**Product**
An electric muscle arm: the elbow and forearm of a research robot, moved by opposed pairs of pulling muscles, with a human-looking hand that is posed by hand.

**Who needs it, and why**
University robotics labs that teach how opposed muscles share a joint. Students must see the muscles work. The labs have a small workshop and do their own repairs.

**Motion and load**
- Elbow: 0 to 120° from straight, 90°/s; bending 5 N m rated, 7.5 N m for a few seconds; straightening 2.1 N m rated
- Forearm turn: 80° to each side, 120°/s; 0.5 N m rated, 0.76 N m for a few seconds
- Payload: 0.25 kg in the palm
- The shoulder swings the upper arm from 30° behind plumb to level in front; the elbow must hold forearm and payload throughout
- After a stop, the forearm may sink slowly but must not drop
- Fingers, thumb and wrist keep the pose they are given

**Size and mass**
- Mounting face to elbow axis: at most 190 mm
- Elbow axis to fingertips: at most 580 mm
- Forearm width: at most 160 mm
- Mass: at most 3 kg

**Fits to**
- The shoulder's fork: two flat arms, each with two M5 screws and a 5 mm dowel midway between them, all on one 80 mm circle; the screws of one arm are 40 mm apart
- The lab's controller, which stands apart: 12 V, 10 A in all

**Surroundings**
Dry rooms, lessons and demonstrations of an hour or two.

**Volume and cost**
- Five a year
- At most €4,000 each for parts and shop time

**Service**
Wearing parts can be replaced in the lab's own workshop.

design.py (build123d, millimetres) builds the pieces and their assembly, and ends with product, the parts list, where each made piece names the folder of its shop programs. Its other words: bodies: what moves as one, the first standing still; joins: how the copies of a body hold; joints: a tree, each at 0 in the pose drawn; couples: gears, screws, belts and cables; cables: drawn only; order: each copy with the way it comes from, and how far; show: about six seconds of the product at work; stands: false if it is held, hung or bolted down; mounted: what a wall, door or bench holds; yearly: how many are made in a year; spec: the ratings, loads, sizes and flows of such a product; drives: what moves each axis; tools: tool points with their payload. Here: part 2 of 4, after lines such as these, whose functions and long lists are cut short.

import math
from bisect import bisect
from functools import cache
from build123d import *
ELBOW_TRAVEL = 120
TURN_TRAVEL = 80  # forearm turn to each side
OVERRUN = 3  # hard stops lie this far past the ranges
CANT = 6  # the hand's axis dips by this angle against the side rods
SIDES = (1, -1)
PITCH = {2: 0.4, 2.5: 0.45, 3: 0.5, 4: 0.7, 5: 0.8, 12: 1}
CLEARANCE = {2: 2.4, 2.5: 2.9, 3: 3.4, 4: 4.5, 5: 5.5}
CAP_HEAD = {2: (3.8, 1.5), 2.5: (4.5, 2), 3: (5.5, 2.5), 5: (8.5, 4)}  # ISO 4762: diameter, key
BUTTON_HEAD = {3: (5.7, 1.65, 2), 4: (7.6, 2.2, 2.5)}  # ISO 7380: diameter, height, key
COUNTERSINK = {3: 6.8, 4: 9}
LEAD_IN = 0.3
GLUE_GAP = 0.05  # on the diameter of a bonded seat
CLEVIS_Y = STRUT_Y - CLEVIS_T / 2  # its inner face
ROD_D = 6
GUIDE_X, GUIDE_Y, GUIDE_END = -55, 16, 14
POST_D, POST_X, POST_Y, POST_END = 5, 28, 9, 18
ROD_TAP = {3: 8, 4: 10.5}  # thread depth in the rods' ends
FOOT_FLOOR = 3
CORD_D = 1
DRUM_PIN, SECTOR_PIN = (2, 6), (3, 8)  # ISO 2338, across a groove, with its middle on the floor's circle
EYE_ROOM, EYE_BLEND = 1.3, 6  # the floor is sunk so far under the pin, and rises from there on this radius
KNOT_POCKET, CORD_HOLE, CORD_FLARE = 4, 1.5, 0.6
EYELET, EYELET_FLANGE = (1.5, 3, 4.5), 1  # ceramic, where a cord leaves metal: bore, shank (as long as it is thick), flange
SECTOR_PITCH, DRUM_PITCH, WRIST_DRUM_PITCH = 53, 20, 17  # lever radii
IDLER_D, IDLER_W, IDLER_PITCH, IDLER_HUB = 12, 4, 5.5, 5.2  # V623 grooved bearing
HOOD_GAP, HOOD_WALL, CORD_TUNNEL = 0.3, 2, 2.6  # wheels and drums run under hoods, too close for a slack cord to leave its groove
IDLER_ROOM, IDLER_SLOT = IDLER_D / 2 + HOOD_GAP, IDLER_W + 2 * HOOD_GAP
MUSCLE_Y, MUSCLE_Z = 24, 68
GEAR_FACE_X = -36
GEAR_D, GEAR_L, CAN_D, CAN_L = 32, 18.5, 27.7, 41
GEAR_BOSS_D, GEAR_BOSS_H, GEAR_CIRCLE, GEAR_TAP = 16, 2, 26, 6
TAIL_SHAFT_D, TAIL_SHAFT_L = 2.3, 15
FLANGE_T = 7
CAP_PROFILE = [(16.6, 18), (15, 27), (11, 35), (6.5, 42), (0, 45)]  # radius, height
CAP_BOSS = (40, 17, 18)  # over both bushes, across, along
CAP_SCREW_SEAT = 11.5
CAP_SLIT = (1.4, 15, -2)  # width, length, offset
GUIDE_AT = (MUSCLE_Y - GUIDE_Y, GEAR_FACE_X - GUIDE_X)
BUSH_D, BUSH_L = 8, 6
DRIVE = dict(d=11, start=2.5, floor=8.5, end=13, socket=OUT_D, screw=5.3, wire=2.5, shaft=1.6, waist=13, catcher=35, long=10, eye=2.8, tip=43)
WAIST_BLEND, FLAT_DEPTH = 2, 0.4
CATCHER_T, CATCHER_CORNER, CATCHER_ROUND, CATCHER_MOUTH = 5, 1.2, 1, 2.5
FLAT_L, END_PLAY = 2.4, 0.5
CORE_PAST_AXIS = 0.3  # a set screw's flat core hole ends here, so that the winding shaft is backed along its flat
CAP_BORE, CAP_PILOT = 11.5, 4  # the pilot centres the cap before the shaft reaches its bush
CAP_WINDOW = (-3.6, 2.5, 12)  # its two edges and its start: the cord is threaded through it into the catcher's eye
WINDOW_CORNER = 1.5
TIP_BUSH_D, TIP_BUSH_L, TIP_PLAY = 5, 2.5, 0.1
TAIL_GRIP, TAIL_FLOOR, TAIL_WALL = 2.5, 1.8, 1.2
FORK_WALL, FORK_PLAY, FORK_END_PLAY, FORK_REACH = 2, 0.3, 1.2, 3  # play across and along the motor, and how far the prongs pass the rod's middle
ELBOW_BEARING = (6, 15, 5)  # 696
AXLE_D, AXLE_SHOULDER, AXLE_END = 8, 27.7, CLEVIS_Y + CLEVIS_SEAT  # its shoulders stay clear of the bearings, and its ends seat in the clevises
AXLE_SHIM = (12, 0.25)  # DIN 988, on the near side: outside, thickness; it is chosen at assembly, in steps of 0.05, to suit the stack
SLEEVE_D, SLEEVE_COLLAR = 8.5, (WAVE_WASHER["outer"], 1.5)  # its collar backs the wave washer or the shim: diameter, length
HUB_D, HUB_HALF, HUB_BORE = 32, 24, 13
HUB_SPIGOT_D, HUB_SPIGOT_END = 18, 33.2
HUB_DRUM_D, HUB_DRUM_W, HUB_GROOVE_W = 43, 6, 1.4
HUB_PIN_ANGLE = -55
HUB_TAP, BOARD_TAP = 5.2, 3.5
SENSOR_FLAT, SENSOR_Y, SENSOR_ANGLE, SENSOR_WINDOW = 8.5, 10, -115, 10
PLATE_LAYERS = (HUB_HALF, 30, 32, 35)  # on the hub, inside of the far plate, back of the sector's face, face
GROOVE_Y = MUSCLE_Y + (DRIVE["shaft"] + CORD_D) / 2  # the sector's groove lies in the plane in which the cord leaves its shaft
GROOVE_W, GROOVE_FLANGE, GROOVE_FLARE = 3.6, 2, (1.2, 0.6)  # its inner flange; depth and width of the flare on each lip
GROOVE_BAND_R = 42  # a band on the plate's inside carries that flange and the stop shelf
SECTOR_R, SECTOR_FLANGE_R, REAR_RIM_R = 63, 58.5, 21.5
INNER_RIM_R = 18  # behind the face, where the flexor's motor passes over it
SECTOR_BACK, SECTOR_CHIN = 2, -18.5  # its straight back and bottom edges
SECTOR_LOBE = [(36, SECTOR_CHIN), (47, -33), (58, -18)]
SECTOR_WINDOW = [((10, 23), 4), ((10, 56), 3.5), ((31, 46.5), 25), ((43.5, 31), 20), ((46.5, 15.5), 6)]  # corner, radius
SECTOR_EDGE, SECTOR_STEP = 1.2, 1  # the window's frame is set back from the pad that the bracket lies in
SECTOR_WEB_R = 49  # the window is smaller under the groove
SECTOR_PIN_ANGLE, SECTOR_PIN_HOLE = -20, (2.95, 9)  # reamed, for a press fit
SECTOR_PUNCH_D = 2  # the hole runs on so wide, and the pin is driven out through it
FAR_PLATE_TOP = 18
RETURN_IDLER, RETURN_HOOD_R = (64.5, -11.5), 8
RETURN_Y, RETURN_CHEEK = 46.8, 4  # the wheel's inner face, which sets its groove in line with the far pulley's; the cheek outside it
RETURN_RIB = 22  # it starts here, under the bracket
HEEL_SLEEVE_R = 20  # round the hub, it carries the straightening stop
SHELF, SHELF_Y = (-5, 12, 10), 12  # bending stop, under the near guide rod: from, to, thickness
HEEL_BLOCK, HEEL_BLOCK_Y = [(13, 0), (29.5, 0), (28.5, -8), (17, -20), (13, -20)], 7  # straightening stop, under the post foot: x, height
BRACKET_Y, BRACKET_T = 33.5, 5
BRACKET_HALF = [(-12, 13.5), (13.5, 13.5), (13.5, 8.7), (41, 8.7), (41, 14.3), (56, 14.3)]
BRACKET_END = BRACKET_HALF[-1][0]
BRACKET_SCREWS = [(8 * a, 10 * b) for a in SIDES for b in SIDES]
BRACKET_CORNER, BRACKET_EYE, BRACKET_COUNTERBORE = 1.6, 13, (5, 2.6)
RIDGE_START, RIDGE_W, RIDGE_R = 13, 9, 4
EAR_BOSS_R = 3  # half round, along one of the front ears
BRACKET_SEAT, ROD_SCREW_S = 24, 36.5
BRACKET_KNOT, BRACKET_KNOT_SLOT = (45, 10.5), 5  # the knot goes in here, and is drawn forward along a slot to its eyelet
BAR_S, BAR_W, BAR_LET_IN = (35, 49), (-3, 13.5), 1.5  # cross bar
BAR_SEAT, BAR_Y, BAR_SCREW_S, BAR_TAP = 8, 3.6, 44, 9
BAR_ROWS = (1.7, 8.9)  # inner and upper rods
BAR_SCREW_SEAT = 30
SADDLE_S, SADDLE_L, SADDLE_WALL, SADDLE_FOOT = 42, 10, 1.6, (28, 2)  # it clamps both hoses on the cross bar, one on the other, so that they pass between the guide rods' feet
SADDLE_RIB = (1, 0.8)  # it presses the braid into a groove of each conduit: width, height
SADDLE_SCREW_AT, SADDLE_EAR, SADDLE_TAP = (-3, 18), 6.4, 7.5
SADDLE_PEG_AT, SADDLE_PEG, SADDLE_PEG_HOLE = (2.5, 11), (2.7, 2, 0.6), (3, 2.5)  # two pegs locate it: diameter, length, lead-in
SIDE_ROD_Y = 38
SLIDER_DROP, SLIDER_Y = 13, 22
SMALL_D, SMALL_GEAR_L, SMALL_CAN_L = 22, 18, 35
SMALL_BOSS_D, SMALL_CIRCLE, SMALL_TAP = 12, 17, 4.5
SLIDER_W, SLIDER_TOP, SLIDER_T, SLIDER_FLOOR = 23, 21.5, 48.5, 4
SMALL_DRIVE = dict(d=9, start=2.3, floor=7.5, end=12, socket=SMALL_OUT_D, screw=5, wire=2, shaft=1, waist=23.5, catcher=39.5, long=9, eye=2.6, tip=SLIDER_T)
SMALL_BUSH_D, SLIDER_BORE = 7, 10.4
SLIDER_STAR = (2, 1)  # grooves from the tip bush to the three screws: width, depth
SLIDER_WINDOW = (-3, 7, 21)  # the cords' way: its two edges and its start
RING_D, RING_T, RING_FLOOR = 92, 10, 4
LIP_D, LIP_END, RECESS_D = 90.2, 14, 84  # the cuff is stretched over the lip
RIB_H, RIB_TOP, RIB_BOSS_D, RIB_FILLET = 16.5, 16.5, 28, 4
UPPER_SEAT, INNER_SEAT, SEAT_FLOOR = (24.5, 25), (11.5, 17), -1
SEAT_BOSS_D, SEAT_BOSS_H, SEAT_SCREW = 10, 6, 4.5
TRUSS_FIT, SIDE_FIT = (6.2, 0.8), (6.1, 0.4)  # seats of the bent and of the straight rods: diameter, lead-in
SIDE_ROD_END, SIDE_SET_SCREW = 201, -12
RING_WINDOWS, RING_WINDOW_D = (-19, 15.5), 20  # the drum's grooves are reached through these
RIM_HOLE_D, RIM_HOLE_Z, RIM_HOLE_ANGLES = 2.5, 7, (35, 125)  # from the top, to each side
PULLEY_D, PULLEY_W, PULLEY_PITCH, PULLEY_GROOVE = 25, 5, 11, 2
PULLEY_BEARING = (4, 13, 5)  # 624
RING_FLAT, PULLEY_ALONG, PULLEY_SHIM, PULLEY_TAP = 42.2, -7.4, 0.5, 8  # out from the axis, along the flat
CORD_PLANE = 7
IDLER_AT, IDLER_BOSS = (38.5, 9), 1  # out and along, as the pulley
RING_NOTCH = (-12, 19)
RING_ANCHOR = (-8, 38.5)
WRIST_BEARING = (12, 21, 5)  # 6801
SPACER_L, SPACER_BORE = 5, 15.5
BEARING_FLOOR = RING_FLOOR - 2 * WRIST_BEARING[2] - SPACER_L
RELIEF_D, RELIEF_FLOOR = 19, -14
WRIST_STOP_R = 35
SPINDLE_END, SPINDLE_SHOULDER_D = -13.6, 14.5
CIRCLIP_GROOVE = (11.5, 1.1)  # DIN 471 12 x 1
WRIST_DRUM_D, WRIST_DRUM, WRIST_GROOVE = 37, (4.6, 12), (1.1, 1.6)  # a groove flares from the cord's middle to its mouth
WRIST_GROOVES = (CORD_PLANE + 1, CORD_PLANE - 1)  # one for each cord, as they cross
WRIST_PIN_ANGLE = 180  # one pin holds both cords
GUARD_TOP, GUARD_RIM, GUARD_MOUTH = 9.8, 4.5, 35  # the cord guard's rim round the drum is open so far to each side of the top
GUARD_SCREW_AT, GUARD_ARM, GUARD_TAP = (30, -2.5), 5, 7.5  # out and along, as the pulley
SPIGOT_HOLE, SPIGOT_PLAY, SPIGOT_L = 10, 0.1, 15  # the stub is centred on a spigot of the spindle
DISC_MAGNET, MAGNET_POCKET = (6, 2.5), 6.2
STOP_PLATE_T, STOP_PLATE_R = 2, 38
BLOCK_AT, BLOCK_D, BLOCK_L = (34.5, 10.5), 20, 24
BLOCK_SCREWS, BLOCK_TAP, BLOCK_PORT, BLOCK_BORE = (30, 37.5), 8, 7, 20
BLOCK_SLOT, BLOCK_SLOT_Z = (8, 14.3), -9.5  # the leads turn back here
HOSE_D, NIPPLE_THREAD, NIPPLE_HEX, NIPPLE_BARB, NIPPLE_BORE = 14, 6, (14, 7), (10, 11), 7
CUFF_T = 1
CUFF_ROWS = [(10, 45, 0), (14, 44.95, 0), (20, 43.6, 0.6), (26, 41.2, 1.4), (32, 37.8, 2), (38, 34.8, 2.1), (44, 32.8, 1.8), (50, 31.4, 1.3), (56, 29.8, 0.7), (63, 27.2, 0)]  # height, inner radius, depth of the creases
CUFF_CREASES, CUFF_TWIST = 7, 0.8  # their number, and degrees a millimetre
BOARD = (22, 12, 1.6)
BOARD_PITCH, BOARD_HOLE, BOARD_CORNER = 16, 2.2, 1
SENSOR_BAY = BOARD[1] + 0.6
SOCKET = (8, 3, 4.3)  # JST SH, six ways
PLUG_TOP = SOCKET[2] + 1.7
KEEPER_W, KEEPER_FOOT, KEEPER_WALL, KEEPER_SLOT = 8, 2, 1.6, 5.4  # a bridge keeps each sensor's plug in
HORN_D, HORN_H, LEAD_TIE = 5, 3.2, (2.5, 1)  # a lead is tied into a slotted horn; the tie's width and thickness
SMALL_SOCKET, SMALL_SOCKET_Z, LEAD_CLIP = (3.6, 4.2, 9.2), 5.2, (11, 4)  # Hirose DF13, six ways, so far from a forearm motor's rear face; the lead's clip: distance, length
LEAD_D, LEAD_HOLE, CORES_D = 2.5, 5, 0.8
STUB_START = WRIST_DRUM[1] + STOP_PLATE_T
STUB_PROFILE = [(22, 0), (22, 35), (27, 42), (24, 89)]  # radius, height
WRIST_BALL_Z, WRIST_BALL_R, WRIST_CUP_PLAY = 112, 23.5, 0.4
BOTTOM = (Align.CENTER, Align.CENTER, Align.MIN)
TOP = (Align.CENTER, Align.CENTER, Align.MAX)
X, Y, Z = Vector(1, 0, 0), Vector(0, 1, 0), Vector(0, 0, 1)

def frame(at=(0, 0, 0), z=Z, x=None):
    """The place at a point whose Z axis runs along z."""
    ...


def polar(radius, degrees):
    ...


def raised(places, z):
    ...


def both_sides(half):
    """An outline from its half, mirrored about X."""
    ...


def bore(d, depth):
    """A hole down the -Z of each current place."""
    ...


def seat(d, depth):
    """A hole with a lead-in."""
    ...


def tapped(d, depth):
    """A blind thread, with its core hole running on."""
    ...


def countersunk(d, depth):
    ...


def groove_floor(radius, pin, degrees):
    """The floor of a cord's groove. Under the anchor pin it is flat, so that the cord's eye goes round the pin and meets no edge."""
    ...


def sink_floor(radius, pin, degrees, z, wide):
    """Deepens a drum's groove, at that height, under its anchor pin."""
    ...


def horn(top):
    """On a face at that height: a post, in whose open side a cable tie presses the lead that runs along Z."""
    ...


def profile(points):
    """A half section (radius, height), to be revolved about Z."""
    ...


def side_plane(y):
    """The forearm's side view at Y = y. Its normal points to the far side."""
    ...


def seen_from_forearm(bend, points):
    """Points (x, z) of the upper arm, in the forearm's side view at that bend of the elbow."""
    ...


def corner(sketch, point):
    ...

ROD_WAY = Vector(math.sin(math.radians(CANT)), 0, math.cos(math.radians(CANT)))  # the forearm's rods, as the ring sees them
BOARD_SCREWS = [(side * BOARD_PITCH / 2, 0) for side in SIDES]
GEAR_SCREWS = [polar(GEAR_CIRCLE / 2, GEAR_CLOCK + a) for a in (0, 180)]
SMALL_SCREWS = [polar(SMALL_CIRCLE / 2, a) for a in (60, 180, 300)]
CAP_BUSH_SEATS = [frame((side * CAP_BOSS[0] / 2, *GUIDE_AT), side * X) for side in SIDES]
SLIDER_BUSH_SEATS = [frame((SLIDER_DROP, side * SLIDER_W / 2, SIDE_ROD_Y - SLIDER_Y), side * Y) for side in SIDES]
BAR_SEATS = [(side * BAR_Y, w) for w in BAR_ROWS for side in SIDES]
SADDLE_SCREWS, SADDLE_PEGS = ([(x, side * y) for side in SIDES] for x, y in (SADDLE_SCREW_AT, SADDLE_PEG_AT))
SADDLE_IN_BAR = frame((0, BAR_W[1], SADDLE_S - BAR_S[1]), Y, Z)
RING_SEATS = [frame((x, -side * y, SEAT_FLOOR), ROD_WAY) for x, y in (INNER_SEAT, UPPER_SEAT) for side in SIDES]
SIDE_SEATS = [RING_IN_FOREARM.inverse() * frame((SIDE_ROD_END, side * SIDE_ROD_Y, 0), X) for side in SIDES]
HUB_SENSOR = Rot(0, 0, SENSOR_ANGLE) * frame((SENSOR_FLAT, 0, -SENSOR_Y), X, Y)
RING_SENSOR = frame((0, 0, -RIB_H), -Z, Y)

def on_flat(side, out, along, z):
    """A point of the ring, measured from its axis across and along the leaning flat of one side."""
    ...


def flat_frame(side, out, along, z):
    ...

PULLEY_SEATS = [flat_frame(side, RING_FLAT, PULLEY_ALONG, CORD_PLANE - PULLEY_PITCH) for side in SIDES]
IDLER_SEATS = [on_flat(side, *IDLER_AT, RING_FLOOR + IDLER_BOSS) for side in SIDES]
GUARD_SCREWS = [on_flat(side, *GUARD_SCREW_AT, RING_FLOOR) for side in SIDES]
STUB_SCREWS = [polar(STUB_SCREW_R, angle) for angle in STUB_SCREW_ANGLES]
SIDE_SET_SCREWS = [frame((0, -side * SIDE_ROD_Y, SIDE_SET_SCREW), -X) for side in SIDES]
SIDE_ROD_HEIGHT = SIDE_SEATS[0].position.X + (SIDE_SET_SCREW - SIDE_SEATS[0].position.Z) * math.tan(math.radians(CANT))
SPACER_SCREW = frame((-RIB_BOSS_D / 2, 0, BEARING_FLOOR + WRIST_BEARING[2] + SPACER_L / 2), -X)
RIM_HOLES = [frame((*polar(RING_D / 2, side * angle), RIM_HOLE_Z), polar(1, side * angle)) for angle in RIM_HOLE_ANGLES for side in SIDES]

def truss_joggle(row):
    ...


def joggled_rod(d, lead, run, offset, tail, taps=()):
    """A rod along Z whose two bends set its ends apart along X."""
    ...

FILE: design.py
def make_muscle_cap():
    guide_y, guide_z = GUIDE_AT
    over, across, along = CAP_BOSS
    radius, nose = CAP_PROFILE[0][0], CAP_PROFILE[-1][1]
    slit_w, slit_l, slit_x = CAP_SLIT
    low, high, start = CAP_WINDOW
    end = DRIVE["catcher"] + CATCHER_T
    with BuildPart() as cap:
        with BuildSketch(Plane.XZ):
            with BuildLine():
                Polyline(CAP_PROFILE[-1], (0, FLANGE_T), (radius, FLANGE_T), CAP_PROFILE[0])
                Spline(*CAP_PROFILE, tangents=((0, 1), (-1, 0)))
            make_face()
        revolve(axis=Axis.Z)
        with BuildSketch(Plane.YZ):  # boss for the two slide bushes
            with Locations((guide_y - 2.5, guide_z - 1)):
                RectangleRounded(across, along, 5)
        extrude(amount=over / 2, both=True)
        fillet(cap.faces().filter_by(Axis.X).edges(), 1.5)
        with Locations((0, 0, FLANGE_T)):
            Cylinder(GEAR_BOSS_D / 2 - 0.1, CAP_PILOT, align=TOP)
        chamfer(cap.edges().group_by(Axis.Z)[0], LEAD_IN)
        with Locations(frame(z=-Z)):  # room for the coupling, the winding with its catcher, and the tip bush
            bore(DRIVE["d"] + 2, DRIVE["end"] + END_PLAY)
            bore(CAP_BORE, end + END_PLAY)
            bore(TIP_BUSH_D, DRIVE["tip"])
            bore(DRIVE["wire"] + 1, DRIVE["tip"] + END_PLAY)
        with Locations(frame((0, 0, end + END_PLAY), -Z)):
            seat(TIP_BUSH_D, TIP_BUSH_L)
        with BuildSketch(Plane.YZ):  # both halves of the cord leave here
            with Locations(((low + high) / 2, (start + end) / 2)):
                RectangleRounded(high - low, end - start, WINDOW_CORNER)
        extrude(amount=over, both=True, mode=Mode.SUBTRACT)
        with Locations(*CAP_BUSH_SEATS):
            seat(BUSH_D + GLUE_GAP, BUSH_L)
            bore(ROD_D + 0.8, over)
        with Locations(*[(x, y, CAP_SCREW_SEAT) for x, y in GEAR_SCREWS]):
            bore(CLEARANCE[3], CAP_SCREW_SEAT)
        with BuildSketch(Plane.XY.offset(CAP_SCREW_SEAT)):  # grooves for the screws' heads
            for x, y in GEAR_SCREWS:
                SlotCenterPoint((1.25 * x, 1.25 * y), (x, y), CAP_HEAD[3][0] + 0.5)
        extrude(amount=nose, mode=Mode.SUBTRACT)
        with Locations((slit_x, -radius, FLANGE_T)):
            Box(slit_w, radius, slit_l, align=BOTTOM, mode=Mode.SUBTRACT)
    return cap.part


def shaft_flats(floor, end, catcher, **_):
    """Where the set screws of the coupling and of the catcher bear on a winding shaft."""
    return (floor + end) / 2, catcher + CATCHER_T / 2


def coupling_screws(size):
    """The mouths of its two set screws, for the motor's shaft and for the winding shaft."""
    return [frame((size["d"] / 2, 0, z), X) for z in (size["screw"], shaft_flats(**size)[0])]


def over_shaft(radius):
    """Depths of the thread and of the core hole, for a set screw over a winding shaft."""
    return radius + CORE_PAST_AXIS - 1.5 * PITCH[3], radius + CORE_PAST_AXIS


def set_screw_hole(radius):
    for d, depth in zip((3, 3 - PITCH[3]), over_shaft(radius)):
        bore(d, depth)


def coupling(size):
    d, start, floor, end = (size[key] for key in ("d", "start", "floor", "end"))
    with BuildPart() as piece:
        with Locations((0, 0, start)):
            Cylinder(d / 2, end - start, align=BOTTOM)
        chamfer(piece.edges().filter_by(GeomType.CIRCLE), LEAD_IN)
        with Locations(frame((0, 0, start), -Z)):
            bore(size["socket"], floor - start)
        with Locations((0, 0, end)):
            seat(size["wire"] + GLUE_GAP, end)
        with Locations(*coupling_screws(size)):
            set_screw_hole(d / 2)
    return piece.part


def make_coupling():
    return coupling(DRIVE)


def make_small_coupling():
    return coupling(SMALL_DRIVE)


def catcher_eye(size):
    """The middle of the cord lies in a cross hole of the catcher, locked by a plug of epoxy. These are its two mouths."""
    return [frame((-size["eye"], side * CATCHER_T / 2, CATCHER_T / 2), side * Y) for side in SIDES]


def catcher(size):
    """Origin on the face toward the winding, whose edges are rounded for the cord."""
    with BuildPart() as piece:
        with BuildSketch():
            RectangleRounded(size["long"], CATCHER_T, CATCHER_CORNER)
        extrude(amount=CATCHER_T)
        fillet(piece.edges().group_by(Axis.Z)[0], CATCHER_ROUND)
        with Locations(frame(z=-Z)):
            bore(size["wire"] + GLUE_GAP, CATCHER_T)
        with Locations(frame((size["long"] / 2, 0, CATCHER_T / 2), X)):
            set_screw_hole(size["long"] / 2)
        with Locations(*catcher_eye(size)):
            bore(CORD_HOLE, CATCHER_T)
            Cone(CORD_HOLE / 2, CATCHER_MOUTH / 2, (CATCHER_MOUTH - CORD_HOLE) / 2, align=TOP, mode=Mode.SUBTRACT)
    return piece.part


def make_cord_catcher():
    return catcher(DRIVE)


def make_small_cord_catcher():
    return catcher(SMALL_DRIVE)


def blend_length(size):
    step = (size["wire"] - size["shaft"]) / 2
    return math.sqrt(step * (2 * WAIST_BLEND - step))


def winding_shaft(size):
    """In its muscle's coordinates. The waist runs into both thick ends on a radius, and each end has a lead-in."""
    d, floor, start, end, tip = (size[key] for key in ("wire", "floor", "waist", "catcher", "tip"))
    waist, blend = size["shaft"] / 2, blend_length(size)
    with BuildPart() as shaft:
        with BuildSketch(Plane.XZ):
            with BuildLine():
                Polyline((d / 2, end), (d / 2, tip), (0, tip), (0, floor), (d / 2, floor), (d / 2, start))
                RadiusArc((d / 2, start), (waist, start + blend), WAIST_BLEND)
                Line((waist, start + blend), (waist, end - blend))
                RadiusArc((waist, end - blend), (d / 2, end), WAIST_BLEND)
            make_face()
        revolve(axis=Axis.Z)
        chamfer(shaft.faces().filter_by(GeomType.PLANE).edges(), LEAD_IN)
        with Locations(*[(d - FLAT_DEPTH, 0, z) for z in shaft_flats(**size)]):
            Box(d, d, FLAT_L, mode=Mode.SUBTRACT)
    return shaft.part


def make_winding_shaft():
    return winding_shaft(DRIVE)


def make_small_winding_shaft():
    return winding_shaft(SMALL_DRIVE)


def tip_bush(d, shaft):
    """Both ends are alike, with lead-ins outside and in the bore."""
    with BuildPart() as bush:
        Cylinder((d - GLUE_GAP) / 2, TIP_BUSH_L, align=BOTTOM)
        chamfer(bush.edges().filter_by(GeomType.CIRCLE), LEAD_IN)
        with Locations(frame(z=-Z), (0, 0, TIP_BUSH_L)):
            seat(shaft + TIP_PLAY, TIP_BUSH_L)
    return bush.part


def make_tip_bush():
    return tip_bush(TIP_BUSH_D, DRIVE["wire"])


def make_small_tip_bush():
    return tip_bush(SMALL_BUSH_D, SMALL_DRIVE["wire"])


def make_tail_guide():
    """Origin on the motor's rear face. Its fork rides on a rear post, and keeps the muscle from swinging."""
    post_y, post_z = MUSCLE_Y - POST_Y, GEAR_FACE_X + GEAR_L + CAN_L - POST_X
    gap = POST_D + FORK_PLAY
    with BuildPart() as tail:
        with Locations((0, 0, TAIL_GRIP)):
            Cylinder(CAN_D / 2 + TAIL_WALL, TAIL_GRIP + TAIL_FLOOR, align=TOP)
        fillet(tail.edges().group_by(Axis.Z)[0], 1)
        with Locations((0, post_y, TAIL_GRIP)):
            Box(6, gap + 2 * FORK_WALL, TAIL_GRIP + FORK_REACH - post_z, align=TOP)
        with BuildSketch(Plane.YZ):
            SlotCenterPoint((post_y, post_z - FORK_REACH), (post_y, post_z + FORK_END_PLAY), gap)
        extrude(amount=CAN_D, both=True, mode=Mode.SUBTRACT)
        with Locations((0, 0, TAIL_GRIP)):
            bore(CAN_D + 0.2, TAIL_GRIP)
            bore(TAIL_SHAFT_D + 4, TAIL_GRIP + TAIL_FLOOR)
            Box(2 * CAN_D, LEAD_D + 1.5, TAIL_GRIP, align=TOP, mode=Mode.SUBTRACT)  # the lead leaves by the upper notch
    return tail.part


def make_slider():
    low, high, start = SLIDER_WINDOW
    end = SMALL_DRIVE["catcher"] + CATCHER_T
    with BuildPart() as slider:
        with BuildSketch() as plan:
            Circle(SLIDER_W / 2)
            Rectangle(SLIDER_TOP, SLIDER_W, align=(Align.MIN, Align.CENTER))
            fillet(plan.vertices().group_by(Axis.X)[-1], 2)
        extrude(amount=SLIDER_T)
        fillet(slider.edges().group_by(Axis.Z)[-1], 0.8)
        with Locations(frame(z=-Z)):
            seat(SMALL_BOSS_D + 0.1, GEAR_BOSS_H + LEAD_IN)
            bore(SLIDER_BORE, end + END_PLAY)
            bore(SMALL_BUSH_D - 0.8, SLIDER_T)
        with Locations((0, 0, SLIDER_T)):
            seat(SMALL_BUSH_D, TIP_BUSH_L)
        with BuildSketch(Plane.XZ):
            with Locations(((low + high) / 2, (start + end) / 2)):
                RectangleRounded(high - low, end - start, WINDOW_CORNER)
        extrude(amount=SLIDER_W, both=True, mode=Mode.SUBTRACT)
        with Locations(*SLIDER_BUSH_SEATS):
            seat(BUSH_D + GLUE_GAP, BUSH_L)
            bore(ROD_D + 0.8, SLIDER_W)
        with Locations(*[(x, y, SLIDER_T) for x, y in SMALL_SCREWS]):
            bore(CAP_HEAD[2][0] + 0.5, SLIDER_T - SLIDER_FLOOR)
            bore(CLEARANCE[2] + 0.2, SLIDER_T)  # coarse series
        with BuildSketch(Plane.XY.offset(SLIDER_T)):
            for x, y in SMALL_SCREWS:
                SlotCenterPoint((x / 2, y / 2), (x, y), SLIDER_STAR[0])
        extrude(amount=-SLIDER_STAR[1], mode=Mode.SUBTRACT)
    return slider.part


SMALL_L = SMALL_GEAR_L + SMALL_CAN_L
SMALL_SOCKET_X = (SMALL_D + SMALL_SOCKET[0]) / 2


def make_small_tail_guide():
    """Origin on the motor's rear face. Its fork rides on the other side rod, and its clip grips the motor's lead."""
    rod_z = SMALL_L - SLIDER_Y - SIDE_ROD_Y
    gap = ROD_D + FORK_PLAY
    low, high = (SLIDER_DROP + side * (gap / 2 + FORK_WALL) for side in (-1, 1))
    away, long = LEAD_CLIP
    with BuildPart() as tail:
        with Locations((0, 0, 2 * TAIL_GRIP)):
            Cylinder(SMALL_D / 2 + TAIL_WALL, 2 * TAIL_GRIP + TAIL_FLOOR, align=TOP)
        fillet(tail.edges().group_by(Axis.Z)[0], 0.8)
        with BuildSketch(Plane.XZ):
            Polygon((3, 0), (low, rod_z - FORK_REACH), (high, rod_z - FORK_REACH), (high, 0), align=None)
            SlotCenterPoint((SLIDER_DROP, rod_z - FORK_REACH), (SLIDER_DROP, rod_z + FORK_END_PLAY), gap, mode=Mode.SUBTRACT)
        extrude(amount=2.5, both=True)
        with Locations((SMALL_SOCKET_X, 0, 0)):  # the clip's arm
            Box(HORN_D, away + long, TAIL_FLOOR, align=(Align.CENTER, Align.MAX, Align.MAX))
        with BuildSketch(Plane.XZ.offset(away)):
            with Locations((SMALL_SOCKET_X, 0)):
                Rectangle(HORN_D, SMALL_SOCKET_Z + LEAD_D, align=(Align.CENTER, Align.MIN))
            with Locations((SMALL_SOCKET_X, SMALL_SOCKET_Z)):
                Circle(LEAD_D / 2, mode=Mode.SUBTRACT)
                Rectangle(0.75 * LEAD_D, LEAD_D, align=(Align.CENTER, Align.MIN), mode=Mode.SUBTRACT)
        extrude(amount=long)
        with Locations((0, 0, 2 * TAIL_GRIP)):
            bore(SMALL_D + 0.2, 2 * TAIL_GRIP)
            Box(SMALL_D, 3 * SMALL_SOCKET[1], 2 * TAIL_GRIP, align=(Align.MIN, Align.CENTER, Align.MAX), mode=Mode.SUBTRACT)  # for the socket and its plug
        with Locations((0, 0, -TAIL_FLOOR), (-SMALL_D / 3, 0, -TAIL_FLOOR)):  # vents
            Cylinder(1.2, 2 * TAIL_FLOOR, mode=Mode.SUBTRACT)
    return tail.part


# The elbow


def make_elbow_axle():
    journal = ELBOW_BEARING[0] / 2
    half = [(AXLE_D / 2, AXLE_SHOULDER - LEAD_IN), (AXLE_D / 2 - LEAD_IN, AXLE_SHOULDER), (journal, AXLE_SHOULDER), (journal, AXLE_END - LEAD_IN), (journal - LEAD_IN, AXLE_END), (0, AXLE_END)]
    with BuildPart() as axle:
        revolve(profile(both_sides(half[::-1])[::-1]), Axis.Z)
        with Locations(*[frame((0, 0, side * AXLE_END), side * Z) for side in SIDES]):
            tapped(4, ROD_TAP[4])
    return axle.part


SLEEVE_L = CLEVIS_Y - AXLE_SHIM[1] - HUB_SPIGOT_END


def make_axle_sleeve():
    with BuildPart() as sleeve:
        Cylinder(SLEEVE_D / 2, SLEEVE_L, align=BOTTOM)
        with Locations((0, 0, SLEEVE_L)):
            Cylinder(SLEEVE_COLLAR[0] / 2, SLEEVE_COLLAR[1], align=TOP)
            bore(ELBOW_BEARING[0] + 0.1, SLEEVE_L)
    return sleeve.part


HUB_FLOOR = HUB_SPIGOT_END - ELBOW_BEARING[2]  # each outer ring is pressed onto it; the inner rings slide on the axle
HUB_GROOVE_R = DRUM_PITCH - CORD_D / 2
HUB_PIN = frame((*polar(HUB_GROOVE_R, HUB_PIN_ANGLE), -HUB_DRUM_W / 2), -Z)


def make_elbow_hub():
    """Z runs to the far side, X toward the hand."""
    half = [
        (HUB_GROOVE_R, HUB_GROOVE_W / 2), (HUB_DRUM_D / 2, HUB_GROOVE_W / 2), (HUB_DRUM_D / 2, HUB_DRUM_W / 2), (HUB_D / 2, HUB_DRUM_W / 2), (HUB_D / 2, HUB_HALF),
        (HUB_SPIGOT_D / 2, HUB_HALF), (HUB_SPIGOT_D / 2, HUB_SPIGOT_END - LEAD_IN), (HUB_SPIGOT_D / 2 - LEAD_IN, HUB_SPIGOT_END), (HUB_BORE / 2, HUB_SPIGOT_END),
    ]
    with BuildPart() as hub:
        revolve(profile(both_sides(half)), Axis.Z)
        for side in SIDES:
            with Locations(frame((0, 0, side * HUB_SPIGOT_END), side * Z)):
                seat(ELBOW_BEARING[1], ELBOW_BEARING[2])
            with Locations(*[frame((x, y, side * HUB_HALF), side * Z) for x, y in BRACKET_SCREWS]):
                tapped(2.5, HUB_TAP)
        sink_floor(HUB_GROOVE_R, DRUM_PIN, HUB_PIN_ANGLE, 0, HUB_GROOVE_W)
        with Locations(HUB_PIN):
            bore(DRUM_PIN[0] + GLUE_GAP, HUB_DRUM_W)
        with Locations(HUB_SENSOR):
            Box(HUB_D, SENSOR_BAY, HUB_D, align=BOTTOM, mode=Mode.SUBTRACT)
            bore(SENSOR_WINDOW, SENSOR_FLAT)
            with Locations(*BOARD_SCREWS):
                tapped(2, BOARD_TAP)
    return hub.part


def bracket_outline(play=0):
    with BuildSketch(mode=Mode.PRIVATE) as outline:
        Polygon(*both_sides(BRACKET_HALF)[::-1], align=None)
        fillet(outline.vertices(), BRACKET_CORNER)
        if play:
            offset(amount=play)
    return outline.sketch


def plate_outline(front, rim=REAR_RIM_R):
    """The side plates' common body: the rim behind the axis and the flat chin, up to a given front."""
    with BuildSketch(mode=Mode.PRIVATE) as outline:
        Circle(rim)
        Polygon((2, 0.2 - rim), (SECTOR_LOBE[0][0], SECTOR_CHIN), (BRACKET_END - 8, SECTOR_CHIN), (BRACKET_END, -BRACKET_HALF[-1][1]), *front, align=None)
    return outline.sketch


def plate_fixings(side):
    """What holds a side plate between hub, cross bar and bracket."""
    face = PLATE_LAYERS[-1]
    extrude(side_plane(side * face) * bracket_outline(0.15), amount=side * (face - BRACKET_Y), mode=Mode.SUBTRACT)
    with Locations((sum(BAR_S) / 2, 0, sum(BAR_W) / 2)):
        Box(BAR_S[1] - BAR_S[0] + 0.3, 2 * (HUB_HALF + BAR_LET_IN), BAR_W[1] - BAR_W[0] + 0.3, mode=Mode.SUBTRACT)
    outward = lambda s, w, y=BRACKET_Y: frame((s, side * y, w), side * Y)
    with Locations(outward(0, 0)):
        bore(HUB_SPIGOT_D + 0.2, face)
    with Locations(*[outward(s, w) for s, w in BRACKET_SCREWS]):
        bore(CLEARANCE[2.5], face)
    with Locations(*[outward(BAR_SCREW_S, w) for w in BAR_ROWS]):
        bore(CAP_HEAD[3][0] + 0.5, BRACKET_Y - BAR_SCREW_SEAT)
        bore(CLEARANCE[3], face)
    with Locations(outward(ROD_SCREW_S, 0)):  # room for the head of the side rod's screw
        bore(BUTTON_HEAD[3][0] + 0.7, 2)


SECTOR_GROOVE_R = SECTOR_PITCH - CORD_D / 2
STOP_SCREW_Z = GUIDE_END - FOOT_FLOOR - BUTTON_HEAD[4][1]  # the head under the near guide rod
SHELF_OUTLINE = seen_from_forearm(ELBOW_TRAVEL + OVERRUN, [(GUIDE_X + SHELF[a], STOP_SCREW_Z - b * SHELF[2]) for a, b in ((0, 0), (1, 0), (1, 1), (0, 1))])
GROOVE_SIDES = (GROOVE_Y - GROOVE_W / 2, GROOVE_Y + GROOVE_W / 2)
BAND_Y = GROOVE_SIDES[0] - GROOVE_FLANGE
SECTOR_PIN_SEAT = frame(side_plane(BAND_Y).from_local_coords(polar(SECTOR_GROOVE_R, SECTOR_PIN_ANGLE)), -Y)


def sector_layer(radius, lobe):
    """One layer of the sector plate, out to a radius. Those behind the face have the lobe, and a smaller rim."""
    top, rim = math.sqrt(radius**2 - SECTOR_BACK**2), INNER_RIM_R if lobe else REAR_RIM_R
    with BuildSketch(mode=Mode.PRIVATE) as layer:
        add(plate_outline([(BRACKET_END, 4), (2 * SECTOR_R, 4), (2 * SECTOR_R, 2 * SECTOR_R), (SECTOR_BACK, 2 * SECTOR_R)], rim))
        if lobe:
            Polygon(*SECTOR_LOBE, (2 * SECTOR_R, 10), (SECTOR_LOBE[0][0], 10), align=None)
        Circle(radius, mode=Mode.INTERSECT)
        fillet(corner(layer, (SECTOR_BACK, top)), radius - SECTOR_WEB_R)
        fillet(corner(layer, (SECTOR_BACK, rim)), 6)
        if lobe:
            fillet(layer.vertices().sort_by(Axis.Y)[0], 4)
    return layer.sketch


def sector_window():
    with BuildSketch(mode=Mode.PRIVATE) as window:
        Polygon(*[point for point, _ in SECTOR_WINDOW][::-1], align=None)
        for point, radius in SECTOR_WINDOW:
            fillet(corner(window, point), radius)
    return window.sketch


def sector_floor():
    """The layer that the cord lies on. It is sunk under the anchor pin, and from there toward the muscle."""
    behind = SECTOR_PIN[0] / 2 + EYE_ROOM
    with BuildSketch(mode=Mode.PRIVATE) as sunk:
        with Locations(Rot(0, 0, SECTOR_PIN_ANGLE) * Pos(0, -behind)):
            Rectangle(SECTOR_R, SECTOR_R / 2, align=(Align.MIN, Align.MIN))
        add(groove_floor(SECTOR_GROOVE_R, SECTOR_PIN, SECTOR_PIN_ANGLE), mode=Mode.SUBTRACT)
    with BuildSketch(mode=Mode.PRIVATE) as floor:
        add(sector_layer(SECTOR_GROOVE_R, True))
        add(sunk.sketch, mode=Mode.SUBTRACT)
    return floor.sketch


def sector_face(outline, top):
    """A layer of the plate's outside, with rounded edges."""
    with BuildPart(mode=Mode.PRIVATE) as layer:
        extrude(side_plane(PLATE_LAYERS[2]) * outline, amount=top - PLATE_LAYERS[2], dir=Y)
        fillet(layer.faces().sort_by(Axis.Y)[-1].edges(), SECTOR_EDGE)
    return layer.part


def make_sector_plate():
    inner, _, step, face = PLATE_LAYERS
    (near, far), (deep, flare) = GROOVE_SIDES, GROOVE_FLARE
    flange = sector_layer(SECTOR_FLANGE_R, True)
    with BuildPart() as plate:
        for outline, start, end in ((flange, BAND_Y, near), (sector_floor(), near, far), (flange, far, step)):
            extrude(side_plane(start) * outline, amount=end - start, dir=Y)
        with Locations(frame((0, inner, 0), Y)):  # inside the band it lies on the hub
            bore(2 * GROOVE_BAND_R, inner)
        with BuildSketch(Plane.XY):  # the groove's lips
            with Locations((SECTOR_FLANGE_R, GROOVE_Y)):
                Polygon(*both_sides([(-deep, GROOVE_W / 2), (deep, GROOVE_W / 2 + 2 * flare)])[::-1], align=None)
        revolve(axis=Axis.Y, mode=Mode.SUBTRACT)
        with BuildSketch(side_plane(SHELF_Y)):
            Polygon(*SHELF_OUTLINE, align=None)
            add(flange, mode=Mode.INTERSECT)
        extrude(amount=BAND_Y - SHELF_Y, dir=Y)
        add(sector_face(sector_layer(SECTOR_R, False) - sector_window(), face - SECTOR_STEP))
        add(sector_face(plate_outline([(BRACKET_END, BRACKET_HALF[-1][1]), (2, REAR_RIM_R - 0.1)]), face))
        with BuildSketch(side_plane(BAND_Y)):
            add(sector_window())
            Circle(SECTOR_WEB_R, mode=Mode.INTERSECT)
        extrude(amount=step - BAND_Y, dir=Y, mode=Mode.SUBTRACT)
        plate_fixings(1)
        with Locations(SECTOR_PIN_SEAT):
            bore(*SECTOR_PIN_HOLE)
            bore(SECTOR_PUNCH_D, face)
        with Locations(frame((BRACKET_KNOT[0], BAND_Y, -BRACKET_KNOT[1]), -Y)):  # the way to the pronator's knot
            bore(KNOT_POCKET, face)
    return plate.part


HEEL_OUTLINE = seen_from_forearm(-OVERRUN, [(x, POST_END - FOOT_FLOOR + z) for x, z in HEEL_BLOCK])
INSERT_D, INSERT_L = 4, 6


def return_seat(y):
    """A place on the return idler's axis, so far out; its Z points outward."""
    return frame((RETURN_IDLER[0], -y, RETURN_IDLER[1]), -Y, X)


RETURN_FACE = RETURN_Y + IDLER_W + HOOD_GAP + RETURN_CHEEK


def make_far_plate():
    """The far side needs no sector: it carries the straightening stop, and the return idler between two cheeks"""
    inner, flange, _, face = PLATE_LAYERS
    s, w = RETURN_IDLER
    under = -BRACKET_HALF[-1][1]
    with BuildPart() as plate:
        with BuildSketch(side_plane(-flange)):
            add(plate_outline([(BRACKET_END, FAR_PLATE_TOP - 4), (BRACKET_END - 4, FAR_PLATE_TOP), (2, REAR_RIM_R - 0.1)]))
            Polygon((BRACKET_END - 8, SECTOR_CHIN), (s, w - RETURN_HOOD_R + 0.1), (s, w + RETURN_HOOD_R - 0.1), (BRACKET_END - 8, FAR_PLATE_TOP - 4), align=None)
        extrude(amount=face - flange, dir=-Y)
        with BuildSketch(side_plane(-inner)):  # pads for the hub and the cross bar
            Circle(HEEL_SLEEVE_R)
            with Locations((sum(BAR_S) / 2, sum(BAR_W) / 2)):
                RectangleRounded(BAR_S[1] - BAR_S[0] + 4, BAR_W[1] - BAR_W[0] + 4, 2)
        extrude(amount=face - inner, dir=-Y)
        with BuildSketch(side_plane(-HEEL_BLOCK_Y)) as heel:
            Polygon(*HEEL_OUTLINE, align=None)
            fillet(heel.vertices(), 1)
            Circle(HEEL_SLEEVE_R)
            Circle(HUB_D / 2 + 0.3, mode=Mode.SUBTRACT)
        extrude(amount=flange - HEEL_BLOCK_Y + 2, dir=-Y)
        with Locations(return_seat(flange)):
            Cylinder(RETURN_HOOD_R, RETURN_FACE - flange, align=BOTTOM)
        with BuildSketch(Plane.XY.offset(under - HOOD_GAP)):  # the rib
            Polygon((RETURN_RIB, -face), (BRACKET_END - 8, -RETURN_FACE), (s, -RETURN_FACE), (s, -face), align=None)
        extrude(amount=under - HOOD_GAP - SECTOR_CHIN, dir=-Z)
        with BuildSketch(Plane(return_seat(RETURN_Y - HOOD_GAP))):  # the wheel's room, open toward the hand
            SlotCenterPoint((RETURN_HOOD_R, 0), (0, 0), 2 * IDLER_ROOM)
        extrude(amount=IDLER_SLOT, mode=Mode.SUBTRACT)
        for y, align in ((RETURN_Y, TOP), (RETURN_Y + IDLER_W, BOTTOM)):  # bosses for its inner ring
            with Locations(return_seat(y)):
                Cylinder(IDLER_HUB / 2, HOOD_GAP, align=align)
        plate_fixings(-1)
        with Locations(return_seat(RETURN_FACE)):
            bore(CLEARANCE[3], RETURN_FACE)
        with Locations(return_seat(flange + INSERT_L)):  # the insert goes in from the inside, so that the screw draws it against its floor
            bore(INSERT_D, INSERT_L)
    return plate.part


ROD_HEIGHT = SIDE_ROD_Y - BRACKET_Y  # of the side rod, above the bracket's inner face
BRACKET_EYELET = frame((BRACKET_END, BRACKET_KNOT[1], BRACKET_T / 2), X)

EAR_START, EAR_BOSS_Y = BRACKET_HALF[-2][0], EAR_BOSS_R - BRACKET_HALF[-1][1]


def make_rod_bracket():
    """Origin on the elbow axis, on its inner face; Z outward."""
    with BuildPart() as bracket:
        with Locations(frame((EAR_START, EAR_BOSS_Y, BRACKET_T), X)):
            Cylinder(EAR_BOSS_R, BRACKET_END - EAR_START, align=BOTTOM)
        extrude(bracket_outline(), amount=BRACKET_T + EAR_BOSS_R, dir=Z, mode=Mode.INTERSECT)
        extrude(bracket_outline(), amount=BRACKET_T, dir=Z)
        with BuildSketch(Plane.YZ.offset(RIDGE_START)) as ridge:
            Rectangle(RIDGE_W, BRACKET_T + RIDGE_R, align=(Align.CENTER, Align.MIN))
            fillet(ridge.vertices().group_by(Axis.Y)[-1], RIDGE_R)
        extrude(amount=BRACKET_END - RIDGE_START)
        with Locations((0, 0, BRACKET_T)):
            bore(BRACKET_EYE, BRACKET_T)
            with Locations(*BRACKET_SCREWS):
                bore(*BRACKET_COUNTERBORE)
                bore(CLEARANCE[2.5], BRACKET_T)
        with Locations(frame((BRACKET_END, 0, ROD_HEIGHT), X)):
            seat(ROD_D, BRACKET_SEAT)
        with Locations(frame((ROD_SCREW_S, 0, 0), -Z)):
            bore(CLEARANCE[3], ROD_HEIGHT)
        with BuildSketch():  # the near bracket anchors the pronator's cord
            with Locations((BRACKET_KNOT[0] + BRACKET_KNOT_SLOT / 2, BRACKET_KNOT[1])):
                SlotCenterToCenter(BRACKET_KNOT_SLOT, KNOT_POCKET)
        extrude(amount=KNOT_POCKET, mode=Mode.SUBTRACT)
        with Locations(BRACKET_EYELET):
            bore(EYELET[1], EYELET[1])
            bore(EYELET[0], BRACKET_END - BRACKET_KNOT[0] - BRACKET_KNOT_SLOT)
    return bracket.part


BAR_HALF = HUB_HALF + BAR_LET_IN
BAR_END_SCREWS = [frame((side * BAR_HALF, w, BAR_SCREW_S - BAR_S[1]), side * X) for w in BAR_ROWS for side in SIDES]
BAR_TOP_SCREWS, BAR_PEG_HOLES = ([SADDLE_IN_BAR * Pos(x, y) for x, y in points] for points in (SADDLE_SCREWS, SADDLE_PEGS))


def make_cross_bar():
    """Origin on its front face; Z toward the hand, X to the near side, Y up."""
    deep = BAR_S[1] - BAR_S[0]
    with BuildPart() as bar:
        with Locations((0, sum(BAR_W) / 2, 0)):
            Box(2 * BAR_HALF, BAR_W[1] - BAR_W[0], deep, align=TOP)
        with Locations(*BAR_SEATS):
            seat(ROD_D, BAR_SEAT)
            bore(CLEARANCE[3], deep)
        with Locations(*BAR_END_SCREWS):
            tapped(3, BAR_TAP)
        with Locations(*BAR_TOP_SCREWS):
            tapped(3, SADDLE_TAP)
        with Locations(*BAR_PEG_HOLES):
            bore(*SADDLE_PEG_HOLE)
    return bar.part


def make_hose_saddle():
    """Origin on the cross bar's top; X along the hoses, Z up. Its two screws draw it down on both hoses."""
    (wide, thick), (rib_w, rib_h), (peg_d, peg_l, lead) = SADDLE_FOOT, SADDLE_RIB, SADDLE_PEG
    arch = (0, 0), (0, 1.5 * HOSE_D)
    with BuildPart() as saddle:
        with BuildSketch(Plane.YZ):
            SlotCenterPoint(*arch, HOSE_D + 2 * SADDLE_WALL)
            Rectangle(wide, 2 * thick)
            SlotCenterPoint(*arch, HOSE_D, mode=Mode.SUBTRACT)
        extrude(amount=SADDLE_L / 2, both=True)
        with BuildSketch(Plane.YZ):  # the rib
            SlotCenterPoint(*arch, HOSE_D + SADDLE_WALL)
            SlotCenterPoint(*arch, HOSE_D - 2 * rib_h, mode=Mode.SUBTRACT)
        extrude(amount=rib_w / 2, both=True)
        split(bisect_by=Plane.XY)
        with BuildSketch():  # the ears
            SlotCenterPoint((SADDLE_SCREW_AT[0], 0), SADDLE_SCREW_AT, SADDLE_EAR)
            Rectangle(2 * SADDLE_L, HOSE_D + 2 * SADDLE_WALL, mode=Mode.SUBTRACT)
            with Locations(*SADDLE_SCREWS):
                Circle(CLEARANCE[3] / 2, mode=Mode.SUBTRACT)
        extrude(amount=thick)
        with Locations(*SADDLE_PEGS):
            Cylinder(peg_d / 2, peg_l, align=TOP)
        chamfer(saddle.edges().group_by(Axis.Z)[0], lead)
    return saddle.part


# The forearm

SIDE_ROD_START = BRACKET_END - BRACKET_SEAT


def make_side_rod():
    with BuildPart() as rod:
        Cylinder(ROD_D / 2, SIDE_ROD_END - SIDE_ROD_START, align=BOTTOM)
        chamfer(rod.edges().filter_by(GeomType.CIRCLE), LEAD_IN)
        with Locations(frame((ROD_D / 2, 0, ROD_SCREW_S - SIDE_ROD_START), X)):
            bore(3, ROD_D)
    return rod.part


def make_inner_rod():
    return joggled_rod(ROD_D, *truss_joggle(0), taps=(3, 4))


def make_upper_rod():
    return joggled_rod(ROD_D, *truss_joggle(1), taps=(3, 4))


def ring_blank():
    """The wrist ring without its holes."""
    with BuildPart() as blank:
        revolve(profile([(0, 0), (RING_D / 2, 0), (RING_D / 2, RING_T), (LIP_D / 2, RING_T), (LIP_D / 2, LIP_END), (RECESS_D / 2, LIP_END), (RECESS_D / 2, RING_FLOOR), (0, RING_FLOOR)]), Axis.Z)
        with BuildSketch() as rib:  # carries the spindle's bearings, four rods and the pulleys
            Rectangle(RIB_TOP, 2 * RING_D, align=(Align.MIN, Align.CENTER))
            Circle(RIB_BOSS_D / 2)
            fillet([corner(rib, (0, side * RIB_BOSS_D / 2)) for side in SIDES], RIB_FILLET)
            Circle(RING_D / 2, mode=Mode.INTERSECT)
        extrude(amount=-RIB_H)
        with BuildSketch() as bosses:
            Rectangle(RIB_TOP, 3 * UPPER_SEAT[1], align=(Align.MIN, Align.CENTER))
            for side in SIDES:
                SlotCenterPoint((RIB_TOP, side * UPPER_SEAT[1]), (UPPER_SEAT[0], side * UPPER_SEAT[1]), SEAT_BOSS_D)
            fillet([corner(bosses, (RIB_TOP, side * UPPER_SEAT[1] + way * SEAT_BOSS_D / 2)) for side in SIDES for way in SIDES], RIB_FILLET - 0.5)
        extrude(amount=-SEAT_BOSS_H)
        for side in SIDES:
            with Locations(flat_frame(side, RING_FLAT, 0, 0)):
                Box(RING_D, RING_D, RING_D, align=BOTTOM, mode=Mode.SUBTRACT)
            with Locations(flat_frame(side, RING_FLAT, sum(RING_NOTCH) / 2, RING_FLOOR)):  # the cord comes in here
                Box(LIP_END, RING_NOTCH[1] - RING_NOTCH[0], RING_T, align=(Align.MIN, Align.CENTER, Align.MAX), mode=Mode.SUBTRACT)
    return blank.part


def rod_seats():
    """Floors, mouths and fit of the seats of the inner, the upper and the side rods."""
    rows = ((RING_SEATS[:2], RIB_H, TRUSS_FIT), (RING_SEATS[2:], SEAT_BOSS_H, TRUSS_FIT), (SIDE_SEATS, RIB_H, SIDE_FIT))
    return [(floors, [frame(place.position - ROD_WAY * (place.position.Z + face) / ROD_WAY.Z, -ROD_WAY) for place in floors], fit) for floors, face, fit in rows]


def make_wrist_ring():
    with BuildPart() as ring:
        add(ring_blank())
        with Locations(*IDLER_SEATS):
            Cylinder(IDLER_HUB / 2, IDLER_BOSS, align=TOP)
            bore(3, RING_FLOOR + IDLER_BOSS)
        with Locations((0, 0, RING_FLOOR)):
            seat(WRIST_BEARING[1], RING_FLOOR - BEARING_FLOOR)
            bore(RELIEF_D, RING_FLOOR - RELIEF_FLOOR)
            bore(SENSOR_WINDOW, RING_FLOOR + RIB_H)
            with Locations(*[(RING_WINDOWS[0], side * RING_WINDOWS[1]) for side in SIDES]):
                bore(RING_WINDOW_D, RING_FLOOR)
            with Locations(*[(x, 0) for x in BLOCK_SCREWS]):
                countersunk(3, RING_FLOOR)
            with Locations((-WRIST_STOP_R, 0)):
                bore(5, RING_FLOOR)
            with Locations(RING_ANCHOR):
                bore(EYELET[1], RING_FLOOR)
        for floors, mouths, (d, lead_in) in rod_seats():
            with Locations(*floors):
                bore(d, 2 * RIB_H)
            with Locations(*raised(mouths, -lead_in)):
                Cone(d / 2, d / 2 + 2 * lead_in + 0.5, 2 * lead_in + 0.5, align=BOTTOM, mode=Mode.SUBTRACT)
        with Locations(*GUARD_SCREWS):
            tapped(3, GUARD_TAP)
        with Locations(*[place * Pos(0, 0, SEAT_SCREW) for place in RING_SEATS]):
            countersunk(4, SEAT_SCREW)
            Cone(COUNTERSINK[4] / 2, COUNTERSINK[4] / 2 + 1.2, 1.2, align=BOTTOM, mode=Mode.SUBTRACT)
        with Locations(*PULLEY_SEATS):
            tapped(4, PULLEY_TAP)
        with Locations(*SIDE_SET_SCREWS):
            bore(3, SIDE_ROD_HEIGHT)
        with Locations(SPACER_SCREW):
            bore(3, RIB_BOSS_D / 4)
        with Locations(*[RING_SENSOR * Pos(x, y) for x, y in BOARD_SCREWS]):
            bore(2, RIB_H + RELIEF_FLOOR)
        with Locations(*RIM_HOLES):
            bore(RIM_HOLE_D, RING_D - RECESS_D - 2)
    return ring.part


def drum_tangent(k):
    """Degrees from the top, at which a cord leaves its idler and meets the wrist's drum."""
    centre = IDLER_SEATS[k]
    return math.degrees(math.acos((WRIST_DRUM_PITCH - IDLER_PITCH) / math.hypot(centre.X, centre.Y)) - abs(math.atan2(centre.Y, centre.X)))


def make_cord_guard():
    """In the ring's coordinates. One hood over the drum, both idlers and both pulleys, with a tunnel for each cord that is open toward the ring."""
    drum, pulley, high = WRIST_DRUM_D / 2 + HOOD_GAP, PULLEY_D / 2 + HOOD_GAP, GUARD_TOP - RING_FLOOR
    pulley_in, pulley_mid = RING_FLAT + PULLEY_SHIM, RING_FLAT + PULLEY_SHIM + PULLEY_W / 2
    roof = CORD_PLANE + CORD_TUNNEL / 2 - RING_FLOOR
    outline = lambda side, *points: [tuple(on_flat(side, out, along, 0))[:2] for out, along in points[::-side]]
    arm_low, arm_high = RING_NOTCH[0] + HOOD_GAP, GUARD_SCREW_AT[1] + GUARD_ARM
    with BuildPart() as guard:
        with BuildSketch(Plane.XY.offset(RING_FLOOR)):
            Circle(drum + GUARD_RIM)
            for side, centre in zip(SIDES, IDLER_SEATS):
                Polygon(*outline(side, (0, arm_low), (0, arm_high), (IDLER_AT[0], arm_high), IDLER_AT, (pulley_in + PULLEY_W, IDLER_AT[1]), (pulley_in + PULLEY_W, arm_low)), align=None)
                with Locations((centre.X, centre.Y)):
                    Circle(IDLER_ROOM + HOOD_WALL)
                    Circle(IDLER_ROOM, mode=Mode.SUBTRACT)
            Circle(drum, mode=Mode.SUBTRACT)
            Polygon((0, 0), *[polar(2 * drum, side * GUARD_MOUTH) for side in (-1, 1)], align=None, mode=Mode.SUBTRACT)
        extrude(amount=high)
        for k, (side, place) in enumerate(zip(SIDES, PULLEY_SEATS)):
            with BuildSketch(Plane(place).offset(PULLEY_SHIM)):  # over the quarter of the pulley that the cord lies on
                Circle(pulley + 1.5 * HOOD_WALL)
                Rectangle(GUARD_TOP - place.position.Z, 2 * pulley, align=(Align.MIN, Align.MIN if side > 0 else Align.MAX), mode=Mode.INTERSECT)
            extrude(amount=PULLEY_W)
            with Locations(place):
                Cylinder(pulley, 2 * PULLEY_W, align=BOTTOM, mode=Mode.SUBTRACT)
            leaves = IDLER_SEATS[k] + Vector(polar(IDLER_PITCH, side * drum_tangent(k)))
            with BuildSketch(Plane.XY.offset(RING_FLOOR)):
                SlotArc(Edge.make_line(*outline(side, (pulley_mid, PULLEY_ALONG), (IDLER_AT[0] + IDLER_PITCH, IDLER_AT[1]))), CORD_TUNNEL)
                SlotArc(Edge.make_line((leaves.X, leaves.Y), polar(WRIST_DRUM_PITCH, side * drum_tangent(k))), CORD_TUNNEL)
            extrude(amount=roof, mode=Mode.SUBTRACT)
        with Locations(*[point + high * Z for point in GUARD_SCREWS]):
            countersunk(3, high)
    return guard.part


def make_hose_block():
    """Origin on the face that lies on the ring, between the hoses."""
    with BuildPart() as block:
        with BuildSketch():
            SlotCenterToCenter(2 * BLOCK_AT[1], BLOCK_D, rotation=90)
        extrude(amount=-BLOCK_L)
        with Locations(*[frame((0, side * BLOCK_AT[1], -BLOCK_L), -Z) for side in SIDES]):
            bore(12, BLOCK_PORT)
            bore(12 - PITCH[12], BLOCK_BORE)
        with BuildSketch(Plane.YZ):
            with Locations(*[(side * BLOCK_AT[1], BLOCK_SLOT_Z) for side in SIDES]):
                SlotOverall(BLOCK_SLOT[1], BLOCK_SLOT[0], rotation=90)
        extrude(amount=-BLOCK_D, mode=Mode.SUBTRACT)
        with Locations(*[(x - BLOCK_AT[0], 0) for x in BLOCK_SCREWS]):
            tapped(3, BLOCK_TAP)
    return block.part


def make_wrist_pulley():
    half = [(PULLEY_PITCH - CORD_D / 2, PULLEY_GROOVE / 2), (PULLEY_D / 2, PULLEY_GROOVE / 2), (PULLEY_D / 2, PULLEY_W / 2 - LEAD_IN), (PULLEY_D / 2 - LEAD_IN, PULLEY_W / 2), (0, PULLEY_W / 2)]
    with BuildPart() as pulley:
        revolve(profile(both_sides(half)), Axis.Z)
        with Locations((0, 0, PULLEY_W / 2)):
            seat(PULLEY_BEARING[1] + GLUE_GAP, PULLEY_W)
    return pulley.part


WRIST_GROOVE_R = WRIST_DRUM_PITCH - CORD_D / 2
WRIST_PIN = frame((*polar(WRIST_GROOVE_R, WRIST_PIN_ANGLE), WRIST_DRUM[0]), -Z)
SPIGOT_END = STUB_START + SPIGOT_L


def make_wrist_spindle():
    journal, drum, pitch, groove, spigot = WRIST_BEARING[0] / 2, WRIST_DRUM_D / 2, WRIST_DRUM_PITCH, WRIST_GROOVE_R, (SPIGOT_HOLE - SPIGOT_PLAY) / 2
    clip, (root, mouth) = BEARING_FLOOR - CIRCLIP_GROOVE[1], WRIST_GROOVE
    with BuildPart() as spindle:
        revolve(profile([
            (0, SPINDLE_END), (journal - LEAD_IN, SPINDLE_END), (journal, SPINDLE_END + LEAD_IN), (journal, clip), (CIRCLIP_GROOVE[0] / 2, clip), (CIRCLIP_GROOVE[0] / 2, BEARING_FLOOR), (journal, BEARING_FLOOR),
            (journal, RING_FLOOR), (SPINDLE_SHOULDER_D / 2, RING_FLOOR), (SPINDLE_SHOULDER_D / 2, WRIST_DRUM[0]), (drum, WRIST_DRUM[0]),
            *((r, z + wide / 2) for z in sorted(WRIST_GROOVES) for r, wide in ((drum, -mouth), (pitch, -root), (groove, -root), (groove, root), (pitch, root), (drum, mouth))), (drum, WRIST_DRUM[1]),
            (spigot, WRIST_DRUM[1]), (spigot, SPIGOT_END - 0.8), (spigot - 0.8, SPIGOT_END), (0, SPIGOT_END),
        ]), Axis.Z)
        with Locations(frame((0, 0, SPINDLE_END), -Z)):
            bore(MAGNET_POCKET, DISC_MAGNET[1])
        for z in WRIST_GROOVES:
            sink_floor(groove, DRUM_PIN, WRIST_PIN_ANGLE, z, root)
        with Locations(WRIST_PIN):  # the ring and the stop plate shut the pin in
            bore(DRUM_PIN[0] + GLUE_GAP, WRIST_DRUM[1] - WRIST_DRUM[0])
        with Locations(*[frame((x, y, WRIST_DRUM[0]), -Z) for x, y in STUB_SCREWS]):  # three wood screws draw the stub and the stop plate on
            countersunk(3, WRIST_DRUM[1])
    return spindle.part


SPACER_GROOVE = (19.6, 3.2)  # for the set screw's tip


def make_bearing_spacer():
    outer = WRIST_BEARING[1] / 2 - 0.03
    half = [(SPACER_GROOVE[0] / 2, SPACER_GROOVE[1] / 2), (outer, SPACER_GROOVE[1] / 2), (outer, SPACER_L / 2), (SPACER_BORE / 2, SPACER_L / 2)]
    with BuildPart() as spacer:
        revolve(profile(both_sides(half)), Axis.Z)
    return spacer.part


STOP_LOBE = 180 - TURN_TRAVEL - OVERRUN - math.degrees(math.asin(2.5 / WRIST_STOP_R))  # to each side of the top


def make_stop_plate():
    with BuildPart() as plate:
        with BuildSketch():
            Polygon((0, 0), *[polar(2 * STOP_PLATE_R, k * STOP_LOBE / 2) for k in (-2, -1, 0, 1, 2)], align=None)
            Circle(STOP_PLATE_R, mode=Mode.INTERSECT)
            Circle(STUB_PROFILE[0][0])
            Circle(SPIGOT_HOLE / 2 + 0.1, mode=Mode.SUBTRACT)
            with Locations(*STUB_SCREWS):
                Circle(CLEARANCE[3] / 2, mode=Mode.SUBTRACT)
        extrude(amount=STOP_PLATE_T)
    return plate.part


def cuff_section(z, radius, crease):
    """The leather gathers in slanting creases as it narrows."""
    count = 6 * CUFF_CREASES
    points = []
    for k in range(count):
        angle = 360 * k / count
        wave = math.sin(math.radians(CUFF_CREASES * (angle + CUFF_TWIST * z))) * (0.75 + 0.25 * math.cos(math.radians(2 * angle)))
        points.append((*polar(radius + crease * wave, angle), z))
    return Face(Wire(Edge.make_spline([Vector(p) for p in points], periodic=True, parameters=list(range(count + 1)))))


def cuff_sections(wall):
    rows = [CUFF_ROWS[0], *CUFF_ROWS, CUFF_ROWS[-1]]
    slopes = [(b[1] - a[1]) / (b[0] - a[0]) for a, b in zip(rows, rows[2:])]
    return [cuff_section(z, radius + wall * math.hypot(1, slope), crease) for (z, radius, crease), slope in zip(CUFF_ROWS, slopes)]


def make_cuff():
    with BuildPart() as cuff:
        loft(cuff_sections(CUFF_T))
        loft(cuff_sections(0), mode=Mode.SUBTRACT)
    return cuff.part


def make_sensor_board():
    """The sensor chip is on top and looks at the magnet; the socket is underneath."""
    with BuildPart() as board:
        with BuildSketch():
            RectangleRounded(BOARD[0], BOARD[1], BOARD_CORNER)
            with Locations(*BOARD_SCREWS):
                Circle(BOARD_HOLE / 2, mode=Mode.SUBTRACT)
        extrude(amount=BOARD[2])
    return board.part


KEEPER_TOP = PLUG_TOP + 0.1 + KEEPER_WALL


def make_plug_keeper():
    """Origin on the board's socket side. It stands under the board's screws and bridges the plug; the lead is tied into its horn."""
    inside = SOCKET[0] + 0.6
    with BuildPart() as keeper:
        Box(BOARD[0] - 1, KEEPER_W, KEEPER_FOOT, align=BOTTOM)
        Box(inside + 2 * KEEPER_WALL, KEEPER_W, KEEPER_TOP, align=BOTTOM)
        Box(inside, KEEPER_W, KEEPER_TOP - KEEPER_WALL, align=BOTTOM, mode=Mode.SUBTRACT)
        with Locations((0, CORES_D, 0)):  # the cores leave here
            Box(KEEPER_SLOT, KEEPER_W, KEEPER_TOP, align=(Align.CENTER, Align.MAX, Align.MIN), mode=Mode.SUBTRACT)
        horn(KEEPER_TOP)
        with Locations(*[(x, y, KEEPER_FOOT) for x, y in BOARD_SCREWS]):
            bore(CLEARANCE[2], KEEPER_FOOT)
    return keeper.part


# The wooden hand

BALL_IN_STUB = Pos(0, 0, WRIST_BALL_Z - STUB_START) * Rot(0, CANT, 0)  # the palm lies parallel to the side rods again
BALL_IN_PALM = frame(z=X, x=Z)


def stub_outline():
    return profile([(0, 0), *STUB_PROFILE, (0, STUB_PROFILE[-1][1])])
